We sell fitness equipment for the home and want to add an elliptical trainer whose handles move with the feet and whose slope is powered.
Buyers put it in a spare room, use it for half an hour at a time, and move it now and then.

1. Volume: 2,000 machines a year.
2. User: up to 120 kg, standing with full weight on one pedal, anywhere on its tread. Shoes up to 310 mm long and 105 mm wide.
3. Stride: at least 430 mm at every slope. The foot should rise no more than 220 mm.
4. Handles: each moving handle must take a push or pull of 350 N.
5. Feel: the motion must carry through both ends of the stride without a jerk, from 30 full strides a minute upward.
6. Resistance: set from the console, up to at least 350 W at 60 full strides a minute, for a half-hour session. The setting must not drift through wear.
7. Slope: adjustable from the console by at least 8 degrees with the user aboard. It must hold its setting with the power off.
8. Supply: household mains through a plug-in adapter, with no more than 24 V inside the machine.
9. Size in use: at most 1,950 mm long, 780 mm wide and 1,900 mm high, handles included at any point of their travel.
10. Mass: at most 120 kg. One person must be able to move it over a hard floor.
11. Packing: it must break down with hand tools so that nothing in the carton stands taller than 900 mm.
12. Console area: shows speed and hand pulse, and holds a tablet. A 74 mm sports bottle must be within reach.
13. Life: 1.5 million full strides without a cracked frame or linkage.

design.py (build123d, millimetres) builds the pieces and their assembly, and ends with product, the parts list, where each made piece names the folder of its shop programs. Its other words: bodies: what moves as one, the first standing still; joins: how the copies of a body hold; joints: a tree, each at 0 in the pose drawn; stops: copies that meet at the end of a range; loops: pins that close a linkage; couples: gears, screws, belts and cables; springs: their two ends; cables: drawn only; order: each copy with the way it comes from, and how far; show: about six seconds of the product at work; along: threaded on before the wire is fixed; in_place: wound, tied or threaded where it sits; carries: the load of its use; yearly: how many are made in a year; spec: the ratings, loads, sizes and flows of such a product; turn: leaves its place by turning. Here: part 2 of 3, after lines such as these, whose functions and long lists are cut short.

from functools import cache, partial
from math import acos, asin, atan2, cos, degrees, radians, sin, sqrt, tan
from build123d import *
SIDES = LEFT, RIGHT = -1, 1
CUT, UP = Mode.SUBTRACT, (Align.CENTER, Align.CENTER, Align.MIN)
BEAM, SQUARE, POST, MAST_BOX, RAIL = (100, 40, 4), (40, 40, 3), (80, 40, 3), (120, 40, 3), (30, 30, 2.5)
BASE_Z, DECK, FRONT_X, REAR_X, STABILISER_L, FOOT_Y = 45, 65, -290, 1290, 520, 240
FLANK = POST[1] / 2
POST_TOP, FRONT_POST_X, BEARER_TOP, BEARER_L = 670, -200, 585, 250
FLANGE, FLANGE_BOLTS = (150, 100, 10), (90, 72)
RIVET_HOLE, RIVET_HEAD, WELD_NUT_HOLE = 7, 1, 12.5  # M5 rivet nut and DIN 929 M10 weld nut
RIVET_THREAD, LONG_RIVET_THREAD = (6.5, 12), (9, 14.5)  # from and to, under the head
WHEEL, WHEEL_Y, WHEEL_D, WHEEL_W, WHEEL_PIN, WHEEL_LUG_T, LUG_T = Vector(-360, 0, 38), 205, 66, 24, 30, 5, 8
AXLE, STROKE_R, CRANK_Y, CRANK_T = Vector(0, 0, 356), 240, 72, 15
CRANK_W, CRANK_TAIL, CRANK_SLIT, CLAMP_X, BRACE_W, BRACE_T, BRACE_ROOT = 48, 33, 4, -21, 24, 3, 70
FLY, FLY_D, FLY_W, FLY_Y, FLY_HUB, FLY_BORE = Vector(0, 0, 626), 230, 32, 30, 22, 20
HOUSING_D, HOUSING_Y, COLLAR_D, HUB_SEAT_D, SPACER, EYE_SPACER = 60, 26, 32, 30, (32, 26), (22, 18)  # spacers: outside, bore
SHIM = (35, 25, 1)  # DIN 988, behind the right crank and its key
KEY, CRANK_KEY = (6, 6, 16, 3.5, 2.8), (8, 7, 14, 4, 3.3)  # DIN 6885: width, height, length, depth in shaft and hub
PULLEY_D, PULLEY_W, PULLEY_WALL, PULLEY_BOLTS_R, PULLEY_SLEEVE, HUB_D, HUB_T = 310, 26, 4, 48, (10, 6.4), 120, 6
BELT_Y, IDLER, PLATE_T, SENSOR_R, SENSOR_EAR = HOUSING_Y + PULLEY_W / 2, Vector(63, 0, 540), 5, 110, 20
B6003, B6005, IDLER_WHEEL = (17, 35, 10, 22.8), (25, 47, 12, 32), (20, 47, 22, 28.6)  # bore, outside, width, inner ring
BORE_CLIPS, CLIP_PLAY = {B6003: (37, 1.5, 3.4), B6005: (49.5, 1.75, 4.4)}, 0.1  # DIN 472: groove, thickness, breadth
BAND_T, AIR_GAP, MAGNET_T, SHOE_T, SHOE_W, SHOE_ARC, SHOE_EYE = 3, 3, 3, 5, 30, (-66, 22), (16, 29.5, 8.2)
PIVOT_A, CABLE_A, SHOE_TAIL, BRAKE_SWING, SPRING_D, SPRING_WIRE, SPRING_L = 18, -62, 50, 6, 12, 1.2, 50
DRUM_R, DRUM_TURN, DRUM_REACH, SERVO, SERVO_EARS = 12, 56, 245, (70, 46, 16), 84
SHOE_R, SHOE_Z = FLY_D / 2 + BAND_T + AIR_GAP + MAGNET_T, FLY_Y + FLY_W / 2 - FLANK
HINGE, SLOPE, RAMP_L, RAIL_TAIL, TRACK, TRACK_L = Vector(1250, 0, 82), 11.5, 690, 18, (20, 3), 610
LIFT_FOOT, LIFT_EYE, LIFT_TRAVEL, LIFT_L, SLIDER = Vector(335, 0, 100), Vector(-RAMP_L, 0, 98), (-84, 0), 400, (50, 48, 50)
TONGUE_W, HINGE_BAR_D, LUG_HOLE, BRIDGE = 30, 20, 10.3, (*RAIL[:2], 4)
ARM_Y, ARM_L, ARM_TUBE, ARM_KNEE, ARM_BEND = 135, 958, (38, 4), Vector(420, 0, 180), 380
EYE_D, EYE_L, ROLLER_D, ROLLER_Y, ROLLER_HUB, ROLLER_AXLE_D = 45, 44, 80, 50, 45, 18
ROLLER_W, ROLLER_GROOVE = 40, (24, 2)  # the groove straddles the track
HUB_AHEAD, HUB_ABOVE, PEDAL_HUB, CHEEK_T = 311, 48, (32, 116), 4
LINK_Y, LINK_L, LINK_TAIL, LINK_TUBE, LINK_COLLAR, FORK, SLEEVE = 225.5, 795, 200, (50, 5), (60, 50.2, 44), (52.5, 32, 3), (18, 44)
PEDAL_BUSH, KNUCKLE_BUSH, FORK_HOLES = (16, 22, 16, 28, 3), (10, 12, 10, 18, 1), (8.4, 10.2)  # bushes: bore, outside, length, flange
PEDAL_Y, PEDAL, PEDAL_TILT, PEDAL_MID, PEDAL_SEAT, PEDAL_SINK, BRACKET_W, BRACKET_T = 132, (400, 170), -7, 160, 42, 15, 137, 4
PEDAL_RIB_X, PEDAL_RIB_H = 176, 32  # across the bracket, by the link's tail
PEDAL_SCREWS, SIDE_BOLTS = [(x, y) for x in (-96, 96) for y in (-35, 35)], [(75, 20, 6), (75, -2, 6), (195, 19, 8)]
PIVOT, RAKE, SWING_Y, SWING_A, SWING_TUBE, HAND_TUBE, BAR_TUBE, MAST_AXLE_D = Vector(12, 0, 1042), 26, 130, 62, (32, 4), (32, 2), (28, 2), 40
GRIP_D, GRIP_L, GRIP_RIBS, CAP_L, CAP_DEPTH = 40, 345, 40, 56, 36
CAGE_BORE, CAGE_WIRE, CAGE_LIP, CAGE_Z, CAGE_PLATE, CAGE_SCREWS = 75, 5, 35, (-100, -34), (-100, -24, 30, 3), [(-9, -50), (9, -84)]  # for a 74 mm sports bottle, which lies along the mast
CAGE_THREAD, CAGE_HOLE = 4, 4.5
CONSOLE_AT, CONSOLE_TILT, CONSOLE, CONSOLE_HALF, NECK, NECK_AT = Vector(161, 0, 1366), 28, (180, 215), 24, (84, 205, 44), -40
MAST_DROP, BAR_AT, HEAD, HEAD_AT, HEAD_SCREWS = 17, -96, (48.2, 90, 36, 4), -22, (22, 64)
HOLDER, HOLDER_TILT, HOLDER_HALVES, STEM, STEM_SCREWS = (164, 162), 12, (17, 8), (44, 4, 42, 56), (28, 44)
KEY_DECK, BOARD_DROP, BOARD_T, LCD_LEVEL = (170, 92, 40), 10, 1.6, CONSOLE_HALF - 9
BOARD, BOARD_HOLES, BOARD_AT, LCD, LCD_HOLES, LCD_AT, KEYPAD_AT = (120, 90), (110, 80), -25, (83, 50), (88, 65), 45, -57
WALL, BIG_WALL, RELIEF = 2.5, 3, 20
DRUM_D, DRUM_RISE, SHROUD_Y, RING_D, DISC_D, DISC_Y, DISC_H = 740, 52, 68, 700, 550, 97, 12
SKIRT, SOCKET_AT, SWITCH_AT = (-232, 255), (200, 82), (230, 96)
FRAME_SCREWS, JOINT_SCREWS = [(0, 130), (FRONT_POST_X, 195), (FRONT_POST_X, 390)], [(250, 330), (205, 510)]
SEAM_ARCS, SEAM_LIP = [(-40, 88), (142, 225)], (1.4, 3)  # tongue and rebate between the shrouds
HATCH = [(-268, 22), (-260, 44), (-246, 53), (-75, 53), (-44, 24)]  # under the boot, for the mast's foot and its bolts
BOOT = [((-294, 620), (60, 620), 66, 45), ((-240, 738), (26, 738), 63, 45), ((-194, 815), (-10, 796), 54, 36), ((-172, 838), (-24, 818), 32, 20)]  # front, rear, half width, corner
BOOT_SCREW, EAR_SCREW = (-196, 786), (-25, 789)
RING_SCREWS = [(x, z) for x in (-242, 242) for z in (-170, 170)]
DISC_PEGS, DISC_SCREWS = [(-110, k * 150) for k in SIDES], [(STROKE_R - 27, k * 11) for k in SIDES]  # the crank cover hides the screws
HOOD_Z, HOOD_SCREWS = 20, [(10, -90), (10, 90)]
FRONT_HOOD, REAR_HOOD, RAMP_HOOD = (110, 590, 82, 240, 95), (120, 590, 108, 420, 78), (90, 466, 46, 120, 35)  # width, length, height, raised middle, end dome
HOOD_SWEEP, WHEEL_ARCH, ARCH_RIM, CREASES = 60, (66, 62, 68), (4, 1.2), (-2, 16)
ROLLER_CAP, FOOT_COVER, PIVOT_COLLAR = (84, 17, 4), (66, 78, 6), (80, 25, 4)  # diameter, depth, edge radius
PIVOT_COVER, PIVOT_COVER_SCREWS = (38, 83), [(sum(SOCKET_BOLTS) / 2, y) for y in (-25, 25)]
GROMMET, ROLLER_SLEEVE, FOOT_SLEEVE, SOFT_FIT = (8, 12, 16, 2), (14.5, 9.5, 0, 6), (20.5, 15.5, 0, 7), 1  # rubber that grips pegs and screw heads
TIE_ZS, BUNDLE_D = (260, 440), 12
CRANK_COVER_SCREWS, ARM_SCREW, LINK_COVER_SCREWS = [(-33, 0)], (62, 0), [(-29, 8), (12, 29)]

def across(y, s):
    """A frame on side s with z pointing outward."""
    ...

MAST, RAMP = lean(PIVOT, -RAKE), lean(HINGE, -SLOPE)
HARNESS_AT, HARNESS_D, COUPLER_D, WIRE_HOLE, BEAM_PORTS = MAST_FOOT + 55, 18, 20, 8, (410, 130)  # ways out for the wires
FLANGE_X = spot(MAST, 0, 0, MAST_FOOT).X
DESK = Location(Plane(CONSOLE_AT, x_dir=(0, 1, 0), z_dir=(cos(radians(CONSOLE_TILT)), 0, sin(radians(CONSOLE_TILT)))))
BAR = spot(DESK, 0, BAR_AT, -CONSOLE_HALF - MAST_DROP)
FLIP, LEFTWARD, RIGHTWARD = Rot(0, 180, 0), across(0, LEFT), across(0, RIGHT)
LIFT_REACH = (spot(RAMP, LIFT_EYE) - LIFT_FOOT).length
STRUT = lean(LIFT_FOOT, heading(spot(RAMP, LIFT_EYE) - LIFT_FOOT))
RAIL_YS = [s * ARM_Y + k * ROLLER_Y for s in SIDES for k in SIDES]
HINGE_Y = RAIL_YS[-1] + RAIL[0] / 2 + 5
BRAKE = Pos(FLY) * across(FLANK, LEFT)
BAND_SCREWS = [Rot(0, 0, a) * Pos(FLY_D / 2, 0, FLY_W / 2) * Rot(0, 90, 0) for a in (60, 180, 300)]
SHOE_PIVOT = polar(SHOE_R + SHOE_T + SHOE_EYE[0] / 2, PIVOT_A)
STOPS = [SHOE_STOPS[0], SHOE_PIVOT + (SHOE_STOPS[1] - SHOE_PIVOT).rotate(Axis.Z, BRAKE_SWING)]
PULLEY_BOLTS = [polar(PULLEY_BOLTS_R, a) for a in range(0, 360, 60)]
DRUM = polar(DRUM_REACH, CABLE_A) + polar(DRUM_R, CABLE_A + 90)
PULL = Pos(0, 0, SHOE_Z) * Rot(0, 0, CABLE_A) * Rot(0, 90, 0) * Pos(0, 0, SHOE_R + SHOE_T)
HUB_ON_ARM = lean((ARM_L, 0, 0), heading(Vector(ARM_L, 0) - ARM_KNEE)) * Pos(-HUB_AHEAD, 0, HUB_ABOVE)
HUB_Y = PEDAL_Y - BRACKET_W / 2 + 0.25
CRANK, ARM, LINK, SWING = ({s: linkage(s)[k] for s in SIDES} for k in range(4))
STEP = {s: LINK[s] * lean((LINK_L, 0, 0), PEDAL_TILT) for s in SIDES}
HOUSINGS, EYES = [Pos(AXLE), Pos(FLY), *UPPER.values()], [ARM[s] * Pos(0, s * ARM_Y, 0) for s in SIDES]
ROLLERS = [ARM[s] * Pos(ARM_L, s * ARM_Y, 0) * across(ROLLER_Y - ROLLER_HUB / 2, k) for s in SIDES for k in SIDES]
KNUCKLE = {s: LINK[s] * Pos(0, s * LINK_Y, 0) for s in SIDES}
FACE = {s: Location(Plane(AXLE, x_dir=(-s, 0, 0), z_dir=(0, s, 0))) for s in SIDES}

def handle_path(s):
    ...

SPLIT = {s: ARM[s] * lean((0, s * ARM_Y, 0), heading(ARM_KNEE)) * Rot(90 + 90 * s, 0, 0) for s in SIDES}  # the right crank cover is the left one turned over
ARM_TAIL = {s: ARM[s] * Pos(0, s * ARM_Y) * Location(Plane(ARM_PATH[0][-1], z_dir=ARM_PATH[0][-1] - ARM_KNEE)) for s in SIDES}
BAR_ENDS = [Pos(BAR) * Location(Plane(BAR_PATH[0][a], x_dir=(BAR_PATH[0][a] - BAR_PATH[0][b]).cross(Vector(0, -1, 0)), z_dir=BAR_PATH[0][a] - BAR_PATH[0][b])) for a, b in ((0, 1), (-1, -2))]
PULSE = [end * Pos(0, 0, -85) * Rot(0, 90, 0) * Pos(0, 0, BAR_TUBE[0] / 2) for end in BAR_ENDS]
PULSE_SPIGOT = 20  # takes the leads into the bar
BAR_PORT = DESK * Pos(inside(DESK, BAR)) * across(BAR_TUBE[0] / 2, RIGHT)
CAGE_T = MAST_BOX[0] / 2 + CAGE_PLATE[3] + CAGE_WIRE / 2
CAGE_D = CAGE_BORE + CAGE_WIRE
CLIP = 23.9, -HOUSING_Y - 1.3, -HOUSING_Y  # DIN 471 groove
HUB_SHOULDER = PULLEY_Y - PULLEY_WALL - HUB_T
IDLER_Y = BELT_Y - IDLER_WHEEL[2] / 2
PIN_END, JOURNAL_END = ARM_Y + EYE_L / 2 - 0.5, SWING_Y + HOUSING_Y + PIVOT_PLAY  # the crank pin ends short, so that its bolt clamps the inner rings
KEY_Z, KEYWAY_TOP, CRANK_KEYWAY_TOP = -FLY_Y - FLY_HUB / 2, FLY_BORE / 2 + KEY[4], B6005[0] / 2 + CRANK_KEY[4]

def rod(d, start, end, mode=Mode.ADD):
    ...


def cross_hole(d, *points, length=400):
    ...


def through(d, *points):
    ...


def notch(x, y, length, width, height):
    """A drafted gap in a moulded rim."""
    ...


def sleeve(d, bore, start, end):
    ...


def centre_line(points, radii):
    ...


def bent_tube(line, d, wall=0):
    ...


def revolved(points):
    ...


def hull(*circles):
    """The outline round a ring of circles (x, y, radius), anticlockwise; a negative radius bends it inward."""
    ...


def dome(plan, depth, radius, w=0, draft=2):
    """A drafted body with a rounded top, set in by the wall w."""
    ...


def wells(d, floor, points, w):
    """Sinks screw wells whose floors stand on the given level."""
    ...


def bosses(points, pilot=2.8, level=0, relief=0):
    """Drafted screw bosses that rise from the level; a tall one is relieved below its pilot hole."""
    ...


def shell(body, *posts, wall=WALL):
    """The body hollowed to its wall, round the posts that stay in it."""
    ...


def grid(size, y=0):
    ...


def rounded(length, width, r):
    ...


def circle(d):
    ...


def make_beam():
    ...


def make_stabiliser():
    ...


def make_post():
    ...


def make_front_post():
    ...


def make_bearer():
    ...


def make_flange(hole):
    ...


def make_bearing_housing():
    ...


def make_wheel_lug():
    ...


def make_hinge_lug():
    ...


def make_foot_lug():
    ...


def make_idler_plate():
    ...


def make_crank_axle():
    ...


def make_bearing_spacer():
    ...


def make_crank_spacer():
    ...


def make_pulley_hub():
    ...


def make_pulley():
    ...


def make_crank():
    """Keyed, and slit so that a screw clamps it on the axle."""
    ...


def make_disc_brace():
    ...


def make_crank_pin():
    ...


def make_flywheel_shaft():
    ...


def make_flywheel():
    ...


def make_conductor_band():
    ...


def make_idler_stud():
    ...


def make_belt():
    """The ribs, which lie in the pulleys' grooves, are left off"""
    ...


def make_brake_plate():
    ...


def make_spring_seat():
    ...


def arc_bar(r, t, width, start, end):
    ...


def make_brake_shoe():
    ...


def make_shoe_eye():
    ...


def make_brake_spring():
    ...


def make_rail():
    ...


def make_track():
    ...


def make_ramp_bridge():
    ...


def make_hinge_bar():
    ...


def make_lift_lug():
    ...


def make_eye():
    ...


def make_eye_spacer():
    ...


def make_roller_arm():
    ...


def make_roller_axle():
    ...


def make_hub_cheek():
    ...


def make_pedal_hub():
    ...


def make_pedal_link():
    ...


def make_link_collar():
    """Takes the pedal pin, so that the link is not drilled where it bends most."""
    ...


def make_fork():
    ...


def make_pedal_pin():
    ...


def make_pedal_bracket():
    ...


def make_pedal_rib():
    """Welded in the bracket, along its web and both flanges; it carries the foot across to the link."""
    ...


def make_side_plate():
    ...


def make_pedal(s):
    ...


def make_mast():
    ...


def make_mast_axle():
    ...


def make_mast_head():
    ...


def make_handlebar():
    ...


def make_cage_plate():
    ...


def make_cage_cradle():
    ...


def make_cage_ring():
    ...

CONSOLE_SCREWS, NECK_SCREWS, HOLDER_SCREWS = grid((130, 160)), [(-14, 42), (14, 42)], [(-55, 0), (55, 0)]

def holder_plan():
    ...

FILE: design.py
def holder_face_body(w=0):
    with BuildPart() as p:
        add(dome(holder_plan(), HOLDER_HALVES[1], 5, w))
        add(Pos(0, 16 - HOLDER[1] / 2) * dome(rounded(HOLDER[0] - 24, 16, 6), 26, 4, w))  # ledge for the tablet
        wells(8.5, 0, HOLDER_SCREWS, w)
    return p.part


def make_holder_face():
    with BuildPart() as p:
        add(shell(holder_face_body))
        through(3.9, *HOLDER_SCREWS)
    return p.part

def make_board():
    with BuildPart() as p:
        Box(*BOARD, BOARD_T, align=UP)
        through(3.2, *grid(BOARD_HOLES))
    return p.part


# Covers


def on_shroud(points):
    return [(x, z - AXLE.Z) for x, z in points]


def drum(w=0):
    r = DRUM_D / 2 - w
    with BuildPart() as p:
        with BuildSketch(Plane.XZ.offset(-DRUM_RISE)):
            with BuildLine():
                ThreePointArc((r, 0), (r - 6, 36), (r - 18, SHROUD_Y - w))
                Polyline((r - 18, SHROUD_Y - w), (0, SHROUD_Y - w), (0, 0), (r, 0))
            make_face()
        revolve(axis=Axis((0, DRUM_RISE, 0), (0, 0, 1)))
    return p.part


@cache
def shroud_body(w=0):
    """The left shroud: drum and skirt, about the crank axle."""
    with BuildPart() as p:
        add(drum(w))
        add(Pos(sum(SKIRT) / 2, DECK + 60 - AXLE.Z) * dome(rounded(SKIRT[1] - SKIRT[0], 180, 12), BEAM[0] / 2, 8, w))
        wells(11.5, FLANK + RIVET_HEAD, on_shroud(FRAME_SCREWS), w)
        wells(14, 0, on_shroud(JOINT_SCREWS), w)
        if not w:  # an ear, by which the boot's screw ties the shrouds' tops
            (x, y), = on_shroud([EAR_SCREW])
            extrude(hull((x, y - 14, 9), (x, y, 7)), BIG_WALL, dir=(0, 0, 1))
    return p.part


def seam_lip(inner, outer, low, high, spare=0):
    """Arcs along the drum's rim; the radii count from the inside of its wall."""
    r = DRUM_D / 2 - BIG_WALL
    with BuildPart() as p:
        for start, end in SEAM_ARCS:
            with BuildSketch(Plane.XZ.rotated((0, 0, start - spare))):
                Polygon((r + inner, low), (r + outer, low), (r + outer, high), (r + inner, high), align=None)
            revolve(revolution_arc=end - start + 2 * spare)
    return Pos(0, DRUM_RISE) * p.part


def make_shroud(s):
    t, high = SEAM_LIP
    with BuildPart() as p:
        add(shell(shroud_body, wall=BIG_WALL))
        with BuildSketch(Plane.XY.offset(-1)), Locations((0, DECK + 0.3 - AXLE.Z)):
            Rectangle(600, 100, align=(Align.CENTER, Align.MAX))
        extrude(amount=BEAM[0] / 2 + 1.5, mode=CUT)
        with BuildSketch(Plane.XZ.offset(AXLE.Z - BOOT[0][0][1])):
            Polygon((HATCH[0][0] - 1, -1), (HATCH[-1][0] + 1, -1), *HATCH[::-1], align=None)
        extrude(amount=-200, mode=CUT)
        through(40, (0, 0))
        through(5.5, *on_shroud(FRAME_SCREWS + JOINT_SCREWS))
        through(3.9, *RING_SCREWS, *on_shroud([EAR_SCREW]))
        if s == LEFT:
            add(seam_lip(-1, t + 0.2, -1, high - 0.2, 0.2), mode=CUT)
        else:
            add(seam_lip(0, t, 0.5 - high, 0))
            through(12.2, *on_shroud([SOCKET_AT, SWITCH_AT]))
            mirror(about=Plane.YZ, mode=Mode.REPLACE)
    return p.part


def boot_section(front, rear, half, corner, w, drop=0, draft=0):
    along = Vector(*rear) - Vector(*front)
    with BuildSketch(Plane(Vector(*on_shroud([front])[0]) - (0, drop), x_dir=along, z_dir=along.cross(Vector(0, 0, 1))) * Rot(draft, 0, 0)) as section:
        Polygon((w, 0), (along.length - w, 0), (along.length - w - 6, half - w), (w + 6, half - w), align=None)
        fillet(section.vertices().group_by(Axis.Y)[-1], corner - w)
    return section.sketch


def boot_body(s, w=0):
    """Half of the boot round the mast's foot."""
    with BuildPart() as p:
        loft([boot_section(*row, w) for row in BOOT[:3]])
        loft([boot_section(*BOOT[2], w), boot_section(*BOOT[3], w, drop=w, draft=2)])
        if s == RIGHT:
            wells(8.5, 0, on_shroud([BOOT_SCREW]), w)
            wells(8.5, BIG_WALL, on_shroud([EAR_SCREW]), w)
    return p.part


def make_boot(s):
    posts = bosses(on_shroud([BOOT_SCREW]), relief=RELIEF), bosses(on_shroud([EAR_SCREW]), level=BIG_WALL, relief=RELIEF - BIG_WALL)
    with BuildPart() as p:
        add(shell(partial(boot_body, s), *posts * (s == LEFT), wall=BIG_WALL))
        add(drum(-0.4), mode=CUT)
        with BuildSketch(FACE[LEFT].inverse() * MAST * Pos(0, 0, -300)):
            Trapezoid(MAST_BOX[0] + 3.5, MAST_BOX[1] + 2, 88.5, rotation=180)
        extrude(amount=120, mode=CUT)
        if s == RIGHT:
            through(3.9, *on_shroud([BOOT_SCREW, EAR_SCREW]))
            mirror(about=Plane.YZ, mode=Mode.REPLACE)
    return p.part


def ring_body(w=0):
    top, inner = DISC_Y - SHROUD_Y, DISC_D / 2 + 3
    with BuildPart() as p:
        for z, r, rise in ((0, RING_D / 2 - w, DRUM_RISE), (7 - w, RING_D / 2 - 1 - w, DRUM_RISE), (top - w, inner + 6, 0)):
            with BuildSketch(Plane.XY.offset(z)), Locations((0, rise)):
                Circle(r)
        loft(ruled=True)
        Cone(inner + w - 0.5, inner + w + 0.5, top + 3, align=UP, mode=CUT)
    return p.part


def make_ring():
    return shell(ring_body, bosses(RING_SCREWS), wall=BIG_WALL)


def disc_body(w=0):
    with BuildPart() as p:
        add(dome(circle(DISC_D), DISC_H, 4, w))
        wells(10.5, CRANK_Y + CRANK_T - DISC_Y + DISC_H, DISC_SCREWS, w)
    return p.part


def make_disc():
    """Faced with walnut-grain film. It is screwed to the crank, and two beaded pegs pass through grommets in the brace."""
    seat, peg = CRANK_Y + CRANK_T + BRACE_T + GROMMET[3] - DISC_Y + DISC_H, GROMMET[0] + SOFT_FIT / 2
    neck = seat - BRACE_T - 2 * GROMMET[3]
    with BuildPart() as p:
        add(shell(disc_body, wall=BIG_WALL))
        with BuildSketch(Plane.XY.offset(DISC_H - BIG_WALL)), PolarLocations(150, 6, 30):
            Rectangle(230, 1.6)
        extrude(amount=-3)
        with Locations(*DISC_PEGS):
            with Locations((0, 0, seat)):
                Cone(5.4, 5.5, DISC_H - BIG_WALL - seat, align=UP)
            add(revolved([(peg - 1.2, neck - 7), (peg + 0.4, neck - 3), (peg + 0.4, neck - 0.4), (peg, neck), (peg, seat)]))
            with Locations((0, 0, neck - 7)):
                Cone(2.6, 2.4, DISC_H - BIG_WALL - neck + 7, align=UP, mode=CUT)
        through(31, (STROKE_R, 0))
        through(5.5, *DISC_SCREWS)
    return p.part

def hood_body(size, floor, screws, w=0, sweep=0):
    """A skirt, a crown with domed ends, and a raised middle, whose edges may sweep out into the skirt."""
    width, length, height, middle, end = size
    skirt, r, straight = 0.35 * height, width / 2 - 4 - w, length / 2 - 4 - end
    with BuildPart() as crown:
        with BuildSketch():
            Rectangle(2 * r, 2 * straight)
            with Locations((0, straight), (0, -straight)):
                Ellipse(r, end - w)
            split(bisect_by=Plane.YZ)
        revolve(axis=Axis.Y, revolution_arc=-180)
        scale(by=(1, 1, (height - skirt + 6 - w) / r), about=(0, 0, 0))
    with BuildPart() as p:
        with BuildSketch():
            Rectangle(width + 1 - 2 * w, middle + 2 * sweep - 2 * w)
        extrude(amount=height + 3 - w, taper=2)
        fillet(p.edges().group_by(Axis.Z)[-1].filter_by(Axis.Y), min(width / 2 - 6, 0.62 * height + 3) - w)
        if sweep:
            with Locations(*[(0, s * (middle / 2 + sweep), skirt + sweep - 1) for s in SIDES]):
                Cylinder(sweep + w, 2 * width, rotation=(0, 90, 0), mode=CUT)
        add(dome(rounded(width, length, width / 2 - 1), skirt, 3.5, w))
        add(Pos(0, 0, skirt - 6) * crown.part)
        wells(11.5, floor + RIVET_HEAD, screws, w)
    return p.part


rear_hood_body = partial(hood_body, REAR_HOOD, DECK - HOOD_Z, HOOD_SCREWS)

RAMP_HOOD_Z, RAMP_HOOD_SCREWS = -24, [(0, y) for _, y in HOOD_SCREWS]
ramp_hood_body = partial(hood_body, RAMP_HOOD, RAIL[1] / 2 - RAMP_HOOD_Z, RAMP_HOOD_SCREWS)


def front_hood_body(w=0):
    body, (depth, width, _) = partial(hood_body, FRONT_HOOD, DECK - HOOD_Z, HOOD_SCREWS), WHEEL_ARCH
    with BuildPart() as p:
        if not w:  # a raised rim round each wheel's arch
            with BuildSketch(), Locations(*[(-FRONT_HOOD[0] / 2, s * WHEEL_Y) for s in SIDES]):
                RectangleRounded(depth - 4, width + 2 * ARCH_RIM[0], 4)
            extrude(amount=FRONT_HOOD[2], taper=2)
            add(body(-ARCH_RIM[1]), mode=Mode.INTERSECT)
        add(body(w, HOOD_SWEEP))
    return p.part


def make_front_hood():
    with BuildPart() as p:
        add(shell(front_hood_body, wall=BIG_WALL))
        notch(55, 0, 50, BEAM[0] + 6, DECK - HOOD_Z + 1)
        for s in SIDES:
            notch(-FRONT_HOOD[0] / 2, s * WHEEL_Y, *WHEEL_ARCH)
        through(5.5, *HOOD_SCREWS)
    return p.part


def make_rear_hood():
    with BuildPart() as p:
        add(shell(rear_hood_body, wall=BIG_WALL))
        notch(-60, 0, 50, 2 * RAIL_YS[2], DECK - HOOD_Z + 1)
        for s in SIDES:
            notch(-60, s * (ARM_Y + 8), 76, 170, 96)
        through(5.5, *HOOD_SCREWS)
    return p.part


def make_ramp_hood():
    with BuildPart() as p:
        add(shell(ramp_hood_body, wall=BIG_WALL))
        for y in RAIL_YS:
            notch(40, y, 54, RAIL[0] + 4, RAIL[1] / 2 + 1 - RAMP_HOOD_Z)
        for s in SIDES:
            notch(0, s * (SLIDER[1] / 2 + 1 + LUG_T / 2), RAIL[0] + 6, LUG_T + 6, RAMP_HOOD[2] + 5)
        through(5.5, *RAMP_HOOD_SCREWS)
    return p.part


def cap_body(size, w=0):
    return dome(circle(size[0]), size[1], size[2], w, draft=1)


def make_cap(size, rubber, start):
    """A round cover whose central boss squeezes a rubber sleeve onto a screw's head."""
    high, r = size[1] - WALL - start, (rubber[0] - SOFT_FIT / 2) / 2
    with BuildPart() as p:
        add(shell(partial(cap_body, size)))
        with Locations((0, 0, start)):
            Cone(r + 1.6, r + 1.6 + high / 70, high, align=UP)
            Cone(r, r - high / 60, high, align=UP, mode=CUT)
    return p.part


def make_roller_cap():
    return make_cap(ROLLER_CAP, ROLLER_SLEEVE, 2)


def make_foot_cover():
    return make_cap(FOOT_COVER, FOOT_SLEEVE, 0)


def make_pivot_collar():
    bore, top = MAST_AXLE_D - 0.08, PIVOT_COLLAR[1]
    with BuildPart() as p:
        add(shell(partial(cap_body, PIVOT_COLLAR), revolved([(bore + 4, top - 10), (bore + 4.4, top)])))
        add(revolved([(bore + 0.3, top - 10), (bore, top - 3), (bore, top)]), mode=CUT)
    return p.part


def pivot_cover_body(outer, w=0):
    with BuildPart() as p:
        with BuildSketch() as section:
            Polygon((-50 + w, 0), (122 - w, 0), (119 - w, 32 - w), (0, 32 - w), (0, 23 - w), (-48 + w, 22 - w), align=None)
            fillet(section.vertices().filter_by(lambda v: v.X > 100 and v.Y > 1), 10 - w)
        revolve(axis=Axis.X, revolution_arc=180)
        add(dome(circle(74), PIVOT_COVER[not outer], 9, w, draft=1))
        wells(7, 0, [] if outer else PIVOT_COVER_SCREWS, w)
    return p.part


def make_pivot_cover(outer):
    with BuildPart() as p:
        add(shell(partial(pivot_cover_body, outer), *[bosses(PIVOT_COVER_SCREWS, 2.3)] * outer))
        if not outer:
            through(3.3, *PIVOT_COVER_SCREWS)
            through(MAST_AXLE_D + 3, (0, 0))
        with Locations((36, 0, 0)):
            Cylinder(HAND_TUBE[0] / 2, 200, rotation=(0, 90, 0), mode=CUT)
    return p.part


def screwed_half(body, screws, heads, *posts):
    """Half of a joint's cover: the one that takes the screws' heads, or the one with the bosses."""
    with BuildPart() as p:
        add(shell(body, *posts) if heads else shell(body, bosses(screws, relief=RELIEF), *posts))
        if heads:
            through(3.9, *screws)
    return p.part


def crank_cover_body(lower, w=0):
    with BuildPart() as p:
        add(dome(Pos(21, 0) * rounded(132, 68, 26), 37, 22, w))
        if lower:
            wells(8.5, 0, CRANK_COVER_SCREWS, w)
            wells(8.5, ARM_TUBE[0] / 2, [ARM_SCREW], w)
    return p.part


def make_crank_cover(lower):
    """One screw closes the nose; the other passes through the arm and draws both halves onto it."""
    with BuildPart() as p:
        add(screwed_half(partial(crank_cover_body, lower), CRANK_COVER_SCREWS, lower, *[bosses([ARM_SCREW], level=ARM_TUBE[0] / 2)] * (not lower)))
        if lower:
            through(3.9, ARM_SCREW)
        with Locations((90, 0, 0)):
            Cylinder(ARM_TUBE[0] / 2 + 0.2, 36, rotation=(0, 90, 0), mode=CUT)
        cross_hole(24, (0, -34 if lower else 34, 0), length=30)
    return p.part


def link_cover_body(s, w=0):
    body = partial(dome, hull((-20, 0, 34), (14, 0, 47)), 40, 28)
    with BuildPart() as p:
        add(body(w))
        if not w:  # two shallow creases run along it
            with Locations(*[(0, y) for y in CREASES]):
                Box(200, 1.4, 100, mode=CUT)
            add(body(0.5))
        wells(8.5, 0, LINK_COVER_SCREWS if s == RIGHT else [], w)
    return p.part


def make_link_cover(s):
    with BuildPart() as p:
        add(screwed_half(partial(link_cover_body, s), LINK_COVER_SCREWS, s == RIGHT, *[bosses([(0, 0)], 16.4, 28)] * (s == RIGHT)))  # a socket for the knuckle screw's head
        with Locations((60, 0, 0)):
            Cylinder(LINK_TUBE[0] / 2, 40, rotation=(0, 90, 0), mode=CUT)
        extrude(hull((0, 0, 19), (-48, -55, 19), (14, -70, 19)), 18, dir=(0, 0, 1), taper=3, mode=CUT)
        if s == LEFT:
            mirror(about=Plane.XZ, mode=Mode.REPLACE)
    return p.part


# Bought parts


BUTTON = {3: (5.7, 1.65), 4: (7.6, 2.2), 5: (9.5, 2.75), 6: (10.5, 3.3), 8: (14, 4.4), 10: (17.5, 5.5)}  # ISO 7380 heads
TAPPING = {2.2: (4.2, 1.8), 2.9: (5.6, 2.4), 3.5: (7, 2.6)}
SHOULDER = {8: ((13, 5.5), 6, 11, 4.58, 2.6), 10: ((16, 7), 8, 13, 6.25, 2.8)}  # ISO 7379: head, thread and neck
NUT = {5: (8, 4.7, (7.2, 1.5)), 6: (10, 5.2, (9, 1.8)), 8: (13, 6.8, (11.7, 2.4)), 10: (17, 8, (WELD_NUT_HOLE - 0.1, 1.2))}  # flats, height, collar


@cache
def make_screw(d, length, head=None):
    across_head, high = head or {**BUTTON, **TAPPING}[d]
    with BuildPart() as p:
        rod(across_head, 0, high)
        fillet(p.edges().sort_by(Axis.Z)[-1], 0.4 if head else 0.7 * high)
        rod(d, -length, 0)
        with BuildSketch(Plane.XY.offset(high)):
            RegularPolygon(0.3 * d, 6, major_radius=False)
        extrude(amount=-0.55 * high, mode=CUT)
    return p.part


def make_shoulder_screw(d, length):
    head, thread, reach, neck, undercut = SHOULDER[d]
    with BuildPart() as p:
        add(Pos(0, 0, length) * make_screw(d, length, head))
        rod(neck, -undercut, 0)
        rod(thread, -reach, -undercut)
    return p.part


def make_band_screw():
    return revolved([(3, -8), (3, -1.85), (6.7, 0)])


@cache
def make_nut(d, af, high, collar=None):
    with BuildPart() as p:
        with BuildSketch():
            RegularPolygon(af / 2, 6, major_radius=False)
        extrude(amount=high)
        if collar:
            rod(collar[0], high, high + collar[1])
        through(d, (0, 0))
    return p.part


def make_rivet_nut(start, end):
    """Drawn without the fold that setting raises behind the wall"""
    with BuildPart() as p:
        rod(10, 0, RIVET_HEAD)
        rod(RIVET_HOLE, -end, 0)
        through(5, (0, 0))
        rod(5.6, -start, RIVET_HEAD, CUT)
    return p.part


def make_cable_tie():
    """Round the front post and the wires behind it."""
    r = SQUARE[2] + 2
    corner = SQUARE[0] / 2 - r
    with BuildPart() as p:
        with BuildSketch():
            for t, mode in ((1.3, Mode.ADD), (0, CUT)):
                corners = [(i * corner, k * corner, r + t) for i, k in ((1, 1), (-1, 1), (-1, -1), (1, -1))]
                add(hull(*corners, ((SQUARE[0] + BUNDLE_D) / 2, 0, BUNDLE_D / 2 + t)), mode=mode)
        extrude(amount=2.4, both=True)
        with Locations((0, SQUARE[1] / 2)):
            Box(8, 5.6, 7.9, align=(Align.CENTER, Align.MIN, Align.CENTER))
    return p.part


def make_bearing_ring(bearing, outer):
    bore, d, width, inner = bearing
    with BuildPart() as p:
        add(sleeve(d, inner + 0.2, 0, width) if outer else sleeve(inner, bore, 0, width))
        chamfer(p.edges().filter_by(GeomType.CIRCLE).filter_by(lambda e: abs(2 * e.radius - (d if outer else bore)) < 0.01), 0.3)
    return p.part


def make_bush(bore, d, length, flange, t):
    with BuildPart() as p:
        rod(d, t - length, 0)
        rod(flange, 0, t)
        through(bore, (0, 0))
        chamfer(p.edges().filter_by(GeomType.CIRCLE).filter_by(lambda e: abs(2 * e.radius - bore) < 0.01), 0.4)
    return p.part


def make_circlip(groove, d):
    with BuildPart() as p:
        add(sleeve(d, groove, 0, 1.2))
        Box(d, 3, 5, align=(Align.MIN, Align.CENTER, Align.CENTER), mode=CUT)
    return p.part


def make_bore_clip(bearing):
    """Drawn without its lugs"""
    groove, t, breadth = BORE_CLIPS[bearing]
    with BuildPart() as p:
        add(sleeve(groove, groove - 2 * breadth, -t, 0))
        Box(groove, 8, 5, align=(Align.MIN, Align.CENTER, Align.CENTER), mode=CUT)
    return p.part


def make_key():
    with BuildPart() as p:
        with BuildSketch(Plane.YZ):
            SlotOverall(KEY[2], KEY[0], rotation=90)
        extrude(amount=KEY[1])
    return p.part


def make_crank_key():
    with BuildPart() as p:
        Box(CRANK_KEY[1], CRANK_KEY[0], CRANK_KEY[2], align=(Align.MIN, Align.CENTER, Align.MIN))
    return p.part


def make_grommet():
    bore, hole, flange, t = GROMMET
    with BuildPart() as p:
        rod(flange, 0, t)
        rod(flange, -BRACE_T - t, -BRACE_T)
        fillet(p.edges().filter_by(GeomType.CIRCLE), 0.4 * t)
        rod(hole, -BRACE_T, 0)
        through(bore, (0, 0))
        fillet(p.edges().filter_by(GeomType.CIRCLE).filter_by(lambda e: abs(2 * e.radius - bore) < 0.01), 0.2 * t)
    return p.part


def make_coupler():
    """Plug and socket as one shell, without their contacts"""
    with BuildPart() as p:
        add(make_bush(COUPLER_D - 4, COUPLER_D + 0.08, 12, COUPLER_D + 4, 2))
        add(sleeve(COUPLER_D + 2, COUPLER_D - 4, 2, 16))
    return p.part


def make_pin(d, length):
    with BuildPart() as p:
        rod(d, 0, length)
    return p.part


def make_foot():
    with BuildPart() as p:
        rod(56, 0, 14)
        fillet(p.edges().filter_by(GeomType.CIRCLE), 4)
        rod(10, 14, 54)
    return p.part


def make_wheel():
    with BuildPart() as p:
        Cylinder(WHEEL_D / 2, WHEEL_W)
        fillet(p.edges().filter_by(GeomType.CIRCLE), 3)
        Cylinder(9, WHEEL_PIN - 1)
        through(10.2, (0, 0))
    return p.part


def make_roller():
    width, depth = ROLLER_GROOVE
    with BuildPart() as p:
        Cylinder(ROLLER_D / 2 + depth, ROLLER_W)
        fillet(p.edges().filter_by(GeomType.CIRCLE), 3)
        add(sleeve(ROLLER_D + 4 * depth, ROLLER_D, -width / 2, width / 2), mode=CUT)
        through(17.1, (0, 0))
    return p.part


def make_roller_bearings():
    with BuildPart() as p:
        add(sleeve(17, 12, 0, ROLLER_HUB))
        chamfer(p.edges().filter_by(GeomType.CIRCLE).filter_by(lambda e: e.radius < 7), 0.4)
    return p.part


def make_actuator():
    low, high = (LIFT_REACH + travel + k * SLIDER[0] / 2 for travel, k in zip(LIFT_TRAVEL, SIDES))
    with BuildPart() as p:
        for start, end, width, depth, drop in ((40, 200, 70, 56, 8), (200, low, 30, 40, 0), (high, LIFT_L, 30, 40, 0)):
            with BuildSketch(Plane.YZ.offset(start)), Locations((0, -drop)):
                RectangleRounded(width, depth, 6)
            extrude(amount=end - start)
        with BuildSketch(Plane.YZ.offset(low)):
            Rectangle(20, 34)
        extrude(amount=high - low)
        extrude(Plane.XZ * hull((0, 0, 15), (45, 0, 15)), TONGUE_W / 2, both=True)
        cross_hole(8, (0, 0, 0))
    return p.part


def make_slider():
    with BuildPart() as p:
        Box(*SLIDER)
        fillet(p.edges().filter_by(Axis.X), 5)
        Box(SLIDER[0], 20.2, 34.2, mode=CUT)
        cross_hole(8, (0, 0, 0))
    return p.part


def make_servo():
    with BuildPart() as p:
        extrude(rounded(*SERVO[:2], 5), SERVO[2])
        extrude(rounded(SERVO_EARS + 12, 12, 5), 3)
        through(4.5, *[(k * SERVO_EARS / 2, 0) for k in SIDES])
        rod(6.1, 8, SERVO[2], CUT)
    return p.part


def make_servo_drum():
    with BuildPart() as p:
        rod(6, 8, SERVO[2] + 1)
        rod(2 * DRUM_R, SERVO[2] + 1, SERVO[2] + 9)
    return p.part


def make_cable_screw():
    with BuildPart() as p:
        rod(9, 0, 6)
        rod(5, -5, 0)
        through(2, (0, 0))
    return p.part


def make_reed_switch():
    with BuildPart() as p:
        Box(24, 12, 6, align=UP)
        with Locations((16, 0)):
            Box(20, 12, 2, align=UP)
        through(3.4, (SENSOR_EAR, 0))
    return p.part


def make_grip(s):
    line = centre_line(*handle_path(s))
    line = line.trim(1 - (CAP_DEPTH + GRIP_L) / line.length, 1 - CAP_DEPTH / line.length)
    with BuildPart() as p:
        add(bent_tube(line, GRIP_D, (GRIP_D - HAND_TUBE[0]) / 2))
        with Locations(*[Plane(line @ (k / GRIP_RIBS), x_dir=(line % (k / GRIP_RIBS)).cross(Vector(0, -1, 0)), z_dir=line % (k / GRIP_RIBS)) for k in range(1, GRIP_RIBS)]):
            with Locations((-GRIP_D / 2, 0)):
                Box(4, GRIP_D, 3, mode=CUT)
    return p.part


def make_plug(tube, crown):
    with BuildPart() as p:
        rod(tube[0], 0, crown + 1)
        fillet(p.edges().sort_by(Axis.Z)[-1], crown)
        rod(tube[0] - 2 * tube[1] + 0.08, -10, 0)
    return p.part


def make_pulse_sensor():
    with BuildPart() as p:
        add(Pos(0, 0, -3) * dome(rounded(80, 20, 9), 10, 5))
        with Locations((0, 0, -BAR_TUBE[0] / 2)):
            Cylinder(BAR_TUBE[0] / 2, 100, rotation=(0, 90, 0), mode=CUT)
        through(3.9, (0, 0))
        rod(7.5, 3, 10, CUT)
        with Locations((PULSE_SPIGOT, 0)):
            rod(WIRE_HOLE - 0.4, -3, 1)
    return p.part


def make_display():
    with BuildPart() as p:
        Box(93, 70, 1.6, align=(Align.CENTER, Align.CENTER, Align.MAX))
        Box(*LCD, 7.6, align=UP)
        through(2.5, *grid(LCD_HOLES))
    return p.part


def make_keypad():
    with BuildPart() as p:
        extrude(rounded(110, 50, 6), 0.8)
        with GridLocations(34, 24, 3, 2):
            rod(16, 0.8, 1.4)
    return p.part


def make_panel_part(flange, d, high, deep):
    with BuildPart() as p:
        rod(flange, 0, high)
        rod(d, -deep, 0)
        rod(0.45 * d, high - 1.5, high, CUT)
    return p.part


if __name__ == "__main__":
    m5x16, m6x16, m8x16, tapping, washer = make_screw(5, 16), make_screw(6, 16), make_screw(8, 16), make_screw(3.5, 13), sleeve(24, 8.4, 0, 2)
    small_tapping, long_tapping, small_washer, lift_screw = make_screw(2.9, 9.5), make_screw(3.5, 32), sleeve(18, 6.4, 0, 1.6), make_shoulder_screw(10, 10)
    lock_nut = {d: make_nut(d, *NUT[d]) for d in (5, 6, 8)}
    GROUND = FRONT_X, REAR_X
    SEATS = [housing * across(HOUSING_Y - B6005[2], s) for housing in HOUSINGS for s in SIDES]
    EYE_SEATS = [eye * across(EYE_L / 2 - B6003[2], k) for eye in EYES for k in SIDES]
    CRANK_HUB, PIN_FACE = {s: CRANK[s] * across(CRANK_Y, s) for s in SIDES}, [CRANK[s] * Pos(STROKE_R, 0) * across(ARM_Y + EYE_L / 2, s) for s in SIDES]
    CRANK_FACE, FLY_FACE = [CRANK_HUB[s] * Pos(0, 0, CRANK_T) for s in SIDES], Pos(FLY) * across(FLY_Y + FLY_HUB, LEFT)
    CLAMP = [CRANK_HUB[s] * Pos(CLAMP_X, 0, CRANK_T / 2) for s in SIDES]
    ENDS = [*(face * Pos(0, 0, 1.5) for face in CRANK_FACE), *(face * Pos(0, 0, 4) for face in PIN_FACE), FLY_FACE * Pos(0, 0, 2)]
    IDLER_FACE = Pos(IDLER) * across(IDLER_Y + IDLER_WHEEL[2], RIGHT)
    WHEEL_HUB = {s: Pos(WHEEL) * across(WHEEL_Y - WHEEL_PIN / 2, s) for s in SIDES}
    SHROUD_SEATS = [Pos(x, 0, z) * across(FLANK, s) for s in SIDES for x, z in FRAME_SCREWS]
    COVER_SEATS, BRIDGE_SEATS = [Pos(x + u, y, DECK) for x in GROUND for u, y in HOOD_SCREWS], [RAMP * Pos(-RAMP_L, y, RAIL[1] / 2) for _, y in HOOD_SCREWS]
    SIDE_PLATE = {s: STEP[s] * Pos(0, s * (PEDAL_Y - BRACKET_W / 2 - BRACKET_T / 2) + BRACKET_T / 2, 0) * LEFTWARD for s in SIDES}
    INNER = {s: STEP[s] * across(BRACKET_W / 2 + BRACKET_T - PEDAL_Y, -s) for s in SIDES}
    TREAD = {s: STEP[s] * Pos(PEDAL_MID, s * PEDAL_Y, PEDAL_SEAT) for s in SIDES}
    PANEL = [Pos(x, BEAM[0] / 2, z) * RIGHTWARD for x, z in (SOCKET_AT, SWITCH_AT)]
    PORTS = [*(Pos(x, 0, DECK) for x in BEAM_PORTS), DESK * Pos(0, HEAD_AT, -CONSOLE_HALF)]
    BACK, PULLEY = DESK * FLIP, CRANK[LEFT] * across(HOUSING_Y, RIGHT)

    assembly = Compound(children=[
        Pos(0, 0, BASE_Z) * make_beam(),  # Beam-1
        *[Pos(x, 0, BASE_Z) * make_stabiliser() for x in GROUND],  # Stabiliser
        *[Pos(x, s * FOOT_Y, BASE_Z - SQUARE[1] / 2 - 8) * make_nut(10, *NUT[10]) for x in GROUND for s in SIDES],  # Weld nut
        *[Pos(x, s * FOOT_Y, 0) * make_foot() for x in GROUND for s in SIDES],  # Foot
        make_post(),  # Post-1
        Pos(FRONT_POST_X, 0) * make_front_post(),  # Front post-1

        Pos(-POST[0] / 2, 0, BEARER_TOP - SQUARE[1] / 2) * make_bearer(),  # Bearer-1
        Pos(FLANGE_X, 0, BEARER_TOP) * make_flange(10),  # Frame flange-1
        *[housing * RIGHTWARD * make_bearing_housing() for housing in HOUSINGS],  # Bearing housing
        *[seat * make_rivet_nut(*RIVET_THREAD) for seat in SHROUD_SEATS + COVER_SEATS],  # Rivet nut
        *[seat * make_rivet_nut(*LONG_RIVET_THREAD) for seat in BRIDGE_SEATS],  # Long rivet nut
        *[Pos(FRONT_POST_X, 0, z) * make_cable_tie() for z in TIE_ZS],  # Cable tie

        *[Pos(FRONT_X - SQUARE[0] / 2, s * (WHEEL_Y - WHEEL_PIN / 2 - WHEEL_LUG_T / 2) + WHEEL_LUG_T / 2, BASE_Z) * Rot(0, -90, 0) * LEFTWARD * make_wheel_lug() for s in SIDES],  # Wheel lug
        *[WHEEL_HUB[s] * Pos(0, 0, WHEEL_PIN / 2) * make_wheel() for s in SIDES],  # Transport wheel
        *[WHEEL_HUB[s] * make_shoulder_screw(10, WHEEL_PIN) for s in SIDES],  # Wheel screw, thread lock
        *[WHEEL_HUB[s] * Pos(0, 0, -WHEEL_LUG_T) * FLIP * make_nut(8, *NUT[8][:2]) for s in SIDES],  # Wheel nut
        *[Pos(HINGE) * Pos(0, s * (HINGE_Y + 5) + LUG_T / 2) * LEFTWARD * make_hinge_lug() for s in SIDES],  # Hinge lug
        *[Pos(LIFT_FOOT.X, s * (TONGUE_W / 2 + 5) + LUG_T / 2, DECK) * LEFTWARD * make_foot_lug() for s in SIDES],  # Foot lug
        Pos(IDLER) * across(FLANK, RIGHT) * make_idler_plate(),  # Idler plate-1
        BRAKE * make_brake_plate(),  # Brake plate-1
        BRAKE * PULL * Pos(SHOE_Z - PLATE_T, 0, SPRING_L) * Rot(0, 0, 90) * make_spring_seat(),  # Spring seat-1
        *[seat * Pos(0, 0, -CLIP_PLAY) * make_bore_clip(B6005) for seat in SEATS],  # Housing circlip
        *[seat * make_bearing_ring(B6005, True) for seat in SEATS],  # Main bearing outer ring
        *[seat * make_bearing_ring(B6005, False) for seat in SEATS],  # Main bearing inner ring
        CRANK[LEFT] * RIGHTWARD * make_crank_axle(),  # Crank axle-1
        Pos(AXLE) * RIGHTWARD * make_bearing_spacer(),  # Bearing spacer-1
        Pos(AXLE) * LEFTWARD * make_crank_spacer(),  # Crank spacer-1
        Pos(AXLE) * RIGHTWARD * sleeve(*SHIM[:2], CRANK_Y - SHIM[2], CRANK_Y),  # Crank shim-1
        CRANK[LEFT] * across(HUB_SHOULDER, RIGHT) * make_pulley_hub(),  # Pulley hub-1
        PULLEY * make_pulley(),  # Pulley-1
        *[PULLEY * Pos(at) * sleeve(*PULLEY_SLEEVE, PULLEY_W - PULLEY_WALL, PULLEY_W) for at in PULLEY_BOLTS],  # Pulley sleeve
        *[PULLEY * Pos(at) * Pos(0, 0, PULLEY_W) * small_washer for at in PULLEY_BOLTS],  # Pulley washer
        *[PULLEY * Pos(at) * Pos(0, 0, PULLEY_W + 1.6) * make_screw(6, 12) for at in PULLEY_BOLTS],  # Pulley screw, thread lock
        PULLEY * Pos(SENSOR_R, 0, 2) * make_pin(10, 4),  # Sensor magnet-1
        Pos(AXLE - (0, 0, SENSOR_R)) * across(FLANK, RIGHT) * make_reed_switch(),  # Speed sensor-1
        Pos(AXLE + (SENSOR_EAR, 0, -SENSOR_R)) * across(FLANK + 2, RIGHT) * make_screw(3, 6),  # Sensor screw-1
        Pos(FLY) * across(HOUSING_Y + 0.05, LEFT) * make_circlip(CLIP[0], 30),  # Circlip-1
        *[CRANK_HUB[s] * Pos(B6005[0] / 2 - CRANK_KEY[3], 0, (CRANK_T - CRANK_KEY[2]) / 2) * make_crank_key() for s in SIDES],  # Crank key
        *[CRANK_HUB[s] * make_crank() for s in SIDES],  # Crank
        *[at * across(CRANK_W / 2, RIGHT) * make_screw(8, 60, (13, 8)) for at in CLAMP],  # Clamp screw
        *[at * across(CRANK_W / 2, LEFT) * lock_nut[8] for at in CLAMP],  # Clamp nut
        *[face * make_disc_brace() for face in CRANK_FACE],  # Disc brace
        *[CRANK[s] * Pos(STROKE_R, 0) * across(0, s) * make_crank_pin() for s in SIDES],  # Crank pin
        *[face * sleeve(30, 8.4, 0, 1.5) for face in CRANK_FACE],  # Crank washer
        *[face * sleeve(21, 8.4, 0, 4) for face in PIN_FACE],  # Pin washer
        *[face * washer for face in (FLY_FACE, IDLER_FACE)],  # End washer
        *[end * m8x16 for end in ENDS],  # End bolt, thread lock
        Pos(FLY) * RIGHTWARD * make_flywheel_shaft(),  # Flywheel shaft-1
        Pos(FLY) * RIGHTWARD * Pos(FLY_BORE / 2 - KEY[3], 0, KEY_Z) * make_key(),  # Key-1
        Pos(FLY) * across(FLY_Y, LEFT) * make_flywheel(),  # Flywheel-1
        Pos(FLY) * across(FLY_Y, LEFT) * make_conductor_band(),  # Conductor band-1
        *[Pos(FLY) * across(FLY_Y, LEFT) * place * Pos(0, 0, BAND_T - 0.1) * make_band_screw() for place in BAND_SCREWS],  # Band screw, thread lock
        Pos(0, BELT_Y) * LEFTWARD * make_belt(),  # Belt-1
        Pos(IDLER) * RIGHTWARD * make_idler_stud(),  # Idler stud-1
        IDLER_FACE * Pos(0, 0, 2) * make_screw(8, 45),  # Idler bolt-1
        Pos(IDLER) * across(IDLER_Y, RIGHT) * make_bearing_ring(IDLER_WHEEL, True),  # Idler outer ring-1
        Pos(IDLER) * across(IDLER_Y, RIGHT) * make_bearing_ring(IDLER_WHEEL, False),  # Idler inner ring-1
        Pos(IDLER) * across(-FLANK, LEFT) * lock_nut[8],  # Idler nut-1
        BRAKE * make_brake_shoe(),  # Brake shoe-1
        BRAKE * Pos(SHOE_PIVOT) * Pos(0, 0, PLATE_T + 0.25) * make_shoe_eye(),  # Shoe eye-1
        BRAKE * Pos(SHOE_PIVOT) * Pos(0, 0, PLATE_T) * make_shoulder_screw(8, 30),  # Shoe screw, thread lock-1
        BRAKE * Pos(SHOE_PIVOT) * FLIP * make_nut(6, *NUT[6][:2]),  # Shoe nut-1
        *[BRAKE * Rot(0, 0, a) * arc_bar(SHOE_R - MAGNET_T, MAGNET_T, SHOE_W, 0, 12) for a in range(-54, -2, 13)],  # Brake magnet
        *[BRAKE * Pos(at) * make_pin(8, 30) for at in STOPS],  # Stop pin
        BRAKE * PULL * make_brake_spring(),  # Brake spring-1
        *[BRAKE * PULL * end * make_cable_screw() for end in (Pos(), Pos(0, 0, SPRING_L) * FLIP)],  # Cable screw
        BRAKE * Pos(DRUM) * Pos(0, 0, PLATE_T) * make_servo(),  # Brake motor-1
        BRAKE * Pos(DRUM) * Pos(0, 0, PLATE_T) * make_servo_drum(),  # Brake motor drum-1
        *[BRAKE * Pos(DRUM) * Pos(k * SERVO_EARS / 2, 0, PLATE_T + 3) * make_screw(4, 8) for k in SIDES],  # Motor screw
        *[RAMP * Pos(0, y) * make_rail() for y in RAIL_YS],  # Rail
        *[RAMP * Pos(0, y, RAIL[1] / 2) * make_track() for y in RAIL_YS],  # Track
        RAMP * Pos(-RAMP_L, 0) * make_ramp_bridge(),  # Ramp bridge-1
        RAMP * RIGHTWARD * make_hinge_bar(),  # Hinge bar-1
        *[RAMP * Pos(-RAMP_L, s * (SLIDER[1] / 2 + 5) + LUG_T / 2, RAIL[1] / 2) * LEFTWARD * make_lift_lug() for s in SIDES],  # Lift lug
        *[RAMP * across(HINGE_Y, s) * lift_screw for s in SIDES],  # Hinge screw, thread lock
        STRUT * make_actuator(),  # Actuator-1
        STRUT * Pos(LIFT_REACH, 0) * make_slider(),  # Actuator slider-1
        *[STRUT * across(TONGUE_W / 2, s) * lift_screw for s in SIDES],  # Foot screw, thread lock
        *[STRUT * Pos(LIFT_REACH, 0) * across(SLIDER[1] / 2, s) * lift_screw for s in SIDES],  # Slider screw, thread lock
        *[STRUT * across(TONGUE_W / 2 + 10, s) * make_foot_cover() for s in SIDES],  # Foot cover
        *[STRUT * across(TONGUE_W / 2 + 10, s) * sleeve(*FOOT_SLEEVE) for s in SIDES],  # Foot cover sleeve
        MAST * make_mast(),  # Mast-1
        Pos(FLANGE_X, 0, BEARER_TOP + FLANGE[2]) * make_flange(11),  # Mast flange-1
        *[Pos(FLANGE_X + x, y, BEARER_TOP + 2 * FLANGE[2]) * make_screw(10, 20) for x, y in grid(FLANGE_BOLTS)],  # Mast bolt, thread lock
        MAST * RIGHTWARD * make_mast_axle(),  # Mast axle-1
        *[MAST * across(JOURNAL_END, s) * sleeve(30, 10.5, 0, 2.5) for s in SIDES],  # Pivot washer
        *[MAST * across(JOURNAL_END + 2.5, s) * make_screw(10, 16) for s in SIDES],  # Pivot bolt, thread lock
        BACK * Pos(0, HEAD_AT, CONSOLE_HALF) * Rot(0, 0, -90) * make_mast_head(),  # Mast head-1
        Pos(BAR) * make_handlebar(),  # Handlebar-1
        *[end * make_plug(BAR_TUBE, 11) for end in BAR_ENDS],  # Bar plug
        BAR_PORT * make_bush(WIRE_HOLE - 2, WIRE_HOLE + 0.08, 5, WIRE_HOLE + 2, 1),  # Bar bush-1
        *[place * make_pulse_sensor() for place in PULSE],  # Pulse sensor
        *[place * Pos(0, 0, 3) * make_screw(3.5, 9.5) for place in PULSE],  # Pulse screw
        MAST * Pos(MAST_BOX[0] / 2, 0) * make_cage_plate(),  # Cage plate-1
        MAST * make_cage_cradle(),  # Cage cradle-1
        MAST * Pos(CAGE_T + CAGE_D / 2, 0, CAGE_Z[1]) * make_cage_ring(),  # Cage ring-1
        *[MAST * Pos(MAST_BOX[0] / 2 + CAGE_PLATE[3], *at) * Rot(0, 90, 0) * make_screw(CAGE_THREAD, 8) for at in CAGE_SCREWS],  # Cage screw
        *[eye * RIGHTWARD * make_eye() for eye in EYES],  # Eye
        *[seat * Pos(0, 0, -CLIP_PLAY) * make_bore_clip(B6003) for seat in EYE_SEATS],  # Eye circlip
        *[eye * RIGHTWARD * make_eye_spacer() for eye in EYES],  # Eye spacer
        *[seat * make_bearing_ring(B6003, True) for seat in EYE_SEATS],  # Eye bearing outer ring
        *[seat * make_bearing_ring(B6003, False) for seat in EYE_SEATS],  # Eye bearing inner ring
        *[ARM[s] * Pos(0, s * ARM_Y) * make_roller_arm() for s in SIDES],  # Roller arm
        *[ARM_TAIL[s] * make_plug(ARM_TUBE, 1.5) for s in SIDES],  # Arm plug
        *[ARM[s] * Pos(ARM_L, s * ARM_Y) * RIGHTWARD * make_roller_axle() for s in SIDES],  # Roller axle
        *[ARM[s] * HUB_ON_ARM * Pos(0, s * ARM_Y + k * (ARM_TUBE[0] + CHEEK_T) / 2 + CHEEK_T / 2, -HUB_ABOVE - 8) * LEFTWARD * make_hub_cheek() for s in SIDES for k in SIDES],  # Hub cheek
        *[STEP[s] * across(HUB_Y + 3, s) * make_pedal_hub() for s in SIDES],  # Pedal hub
        *[STEP[s] * Pos(0, s * (HUB_Y + 3 + PEDAL_HUB[1] / 2)) * across(PEDAL_HUB[1] / 2, k) * make_bush(*PEDAL_BUSH) for s in SIDES for k in SIDES],  # Pedal bush
        *[at * Pos(0, 0, ROLLER_HUB / 2) * make_roller() for at in ROLLERS],  # Roller
        *[at * make_roller_bearings() for at in ROLLERS],  # Roller bearings
        *[at * Pos(0, 0, ROLLER_HUB) * small_washer for at in ROLLERS],  # Roller washer
        *[at * Pos(0, 0, ROLLER_HUB + 1.6) * make_screw(6, 16, (10, 6)) for at in ROLLERS],  # Roller screw, thread lock
        *[at * Pos(0, 0, ROLLER_HUB - 0.4) * make_roller_cap() for at in ROLLERS],  # Roller cap
        *[at * Pos(0, 0, ROLLER_HUB + 1.6) * sleeve(*ROLLER_SLEEVE) for at in ROLLERS],  # Roller cap sleeve
        *[SPLIT[s] * make_crank_cover(False) for s in SIDES],  # Crank cover top
        *[SPLIT[s] * Rot(180, 0, 0) * make_crank_cover(True) for s in SIDES],  # Crank cover bottom
        *[SPLIT[s] * Rot(180, 0, 0) * Pos(*at, WALL) * long_tapping for s in SIDES for at in CRANK_COVER_SCREWS],  # Crank cover screw
        *[SPLIT[s] * Rot(180, 0, 0) * Pos(*ARM_SCREW, ARM_TUBE[0] / 2 + WALL) * make_screw(3.5, 50) for s in SIDES],  # Arm screw
        *[KNUCKLE[s] * Rot(0, 90, 0) * make_pedal_link() for s in SIDES],  # Pedal link
        *[KNUCKLE[s] * Rot(0, 90, 0) * Pos(0, 0, LINK_L) * Rot(0, 0, 90 + 90 * s) * make_link_collar() for s in SIDES],  # Link collar
        *[KNUCKLE[s] * Rot(0, 90, 0) * Pos(0, 0, LINK_L + LINK_TAIL) * make_plug(LINK_TUBE, 1.5) for s in SIDES],  # Link plug
        *[KNUCKLE[s] * Pos(FORK[1], 0) * Rot(0, -90, 0) * make_fork() for s in SIDES],  # Fork

        *[STEP[s] * across(0, s) * make_pedal_pin() for s in SIDES],  # Pedal pin
        *[STEP[s] * Pos(0, s * PEDAL_Y, PEDAL_SEAT) * Rot(180, 0, 0) * make_pedal_bracket() for s in SIDES],  # Pedal bracket
        *[TREAD[s] * Pos(PEDAL_RIB_X - PEDAL_MID, 0, -BRACKET_T) * Rot(0, 0, -90) * RIGHTWARD * make_pedal_rib() for s in SIDES],  # Pedal rib
        *[SIDE_PLATE[s] * make_side_plate() for s in SIDES],  # Side plate

        *[INNER[s] * m8x16 for s in SIDES],  # Pedal pin bolt, thread lock
        *[INNER[s] * Pos(x, s * z) * m6x16 for s in SIDES for x, z, _ in SIDE_BOLTS[:2]],  # Side screw
        *[INNER[s] * Pos(x, s * z, -2 * BRACKET_T) * FLIP * lock_nut[d] for s in SIDES for x, z, d in SIDE_BOLTS[:2]],  # Side screw nut
        *[INNER[s] * Pos(x, s * z) * make_screw(d, 20, (13, 8)) for s in SIDES for x, z, d in SIDE_BOLTS[2:]],  # Side bolt
        *[INNER[s] * Pos(x, s * z, -2 * BRACKET_T) * FLIP * lock_nut[d] for s in SIDES for x, z, d in SIDE_BOLTS[2:]],  # Side bolt nut
        TREAD[LEFT] * Pos(0, 0, PEDAL_SINK) * make_pedal(LEFT),  # Left pedal-1
        TREAD[RIGHT] * Pos(0, 0, PEDAL_SINK) * make_pedal(RIGHT),  # Right pedal-1
        *[TREAD[s] * Pos(*at, BIG_WALL) * small_washer for s in SIDES for at in PEDAL_SCREWS],  # Pedal washer
        *[TREAD[s] * Pos(*at, BIG_WALL + 1.6) * m6x16 for s in SIDES for at in PEDAL_SCREWS],  # Pedal screw
        *[TREAD[s] * Pos(*at, -BRACKET_T) * FLIP * lock_nut[6] for s in SIDES for at in PEDAL_SCREWS],  # Pedal nut
        *[KNUCKLE[s] * across(FORK[2] - FORK[0] / 2, RIGHT) * make_shoulder_screw(10, 50) for s in SIDES],  # Knuckle screw
        *[KNUCKLE[s] * across(FORK[0] / 2, LEFT) * lock_nut[8] for s in SIDES],  # Knuckle nut
        *[KNUCKLE[s] * LEFTWARD * make_link_cover(LEFT) for s in SIDES],  # Link cover left
        *[KNUCKLE[s] * RIGHTWARD * make_link_cover(RIGHT) for s in SIDES],  # Link cover right
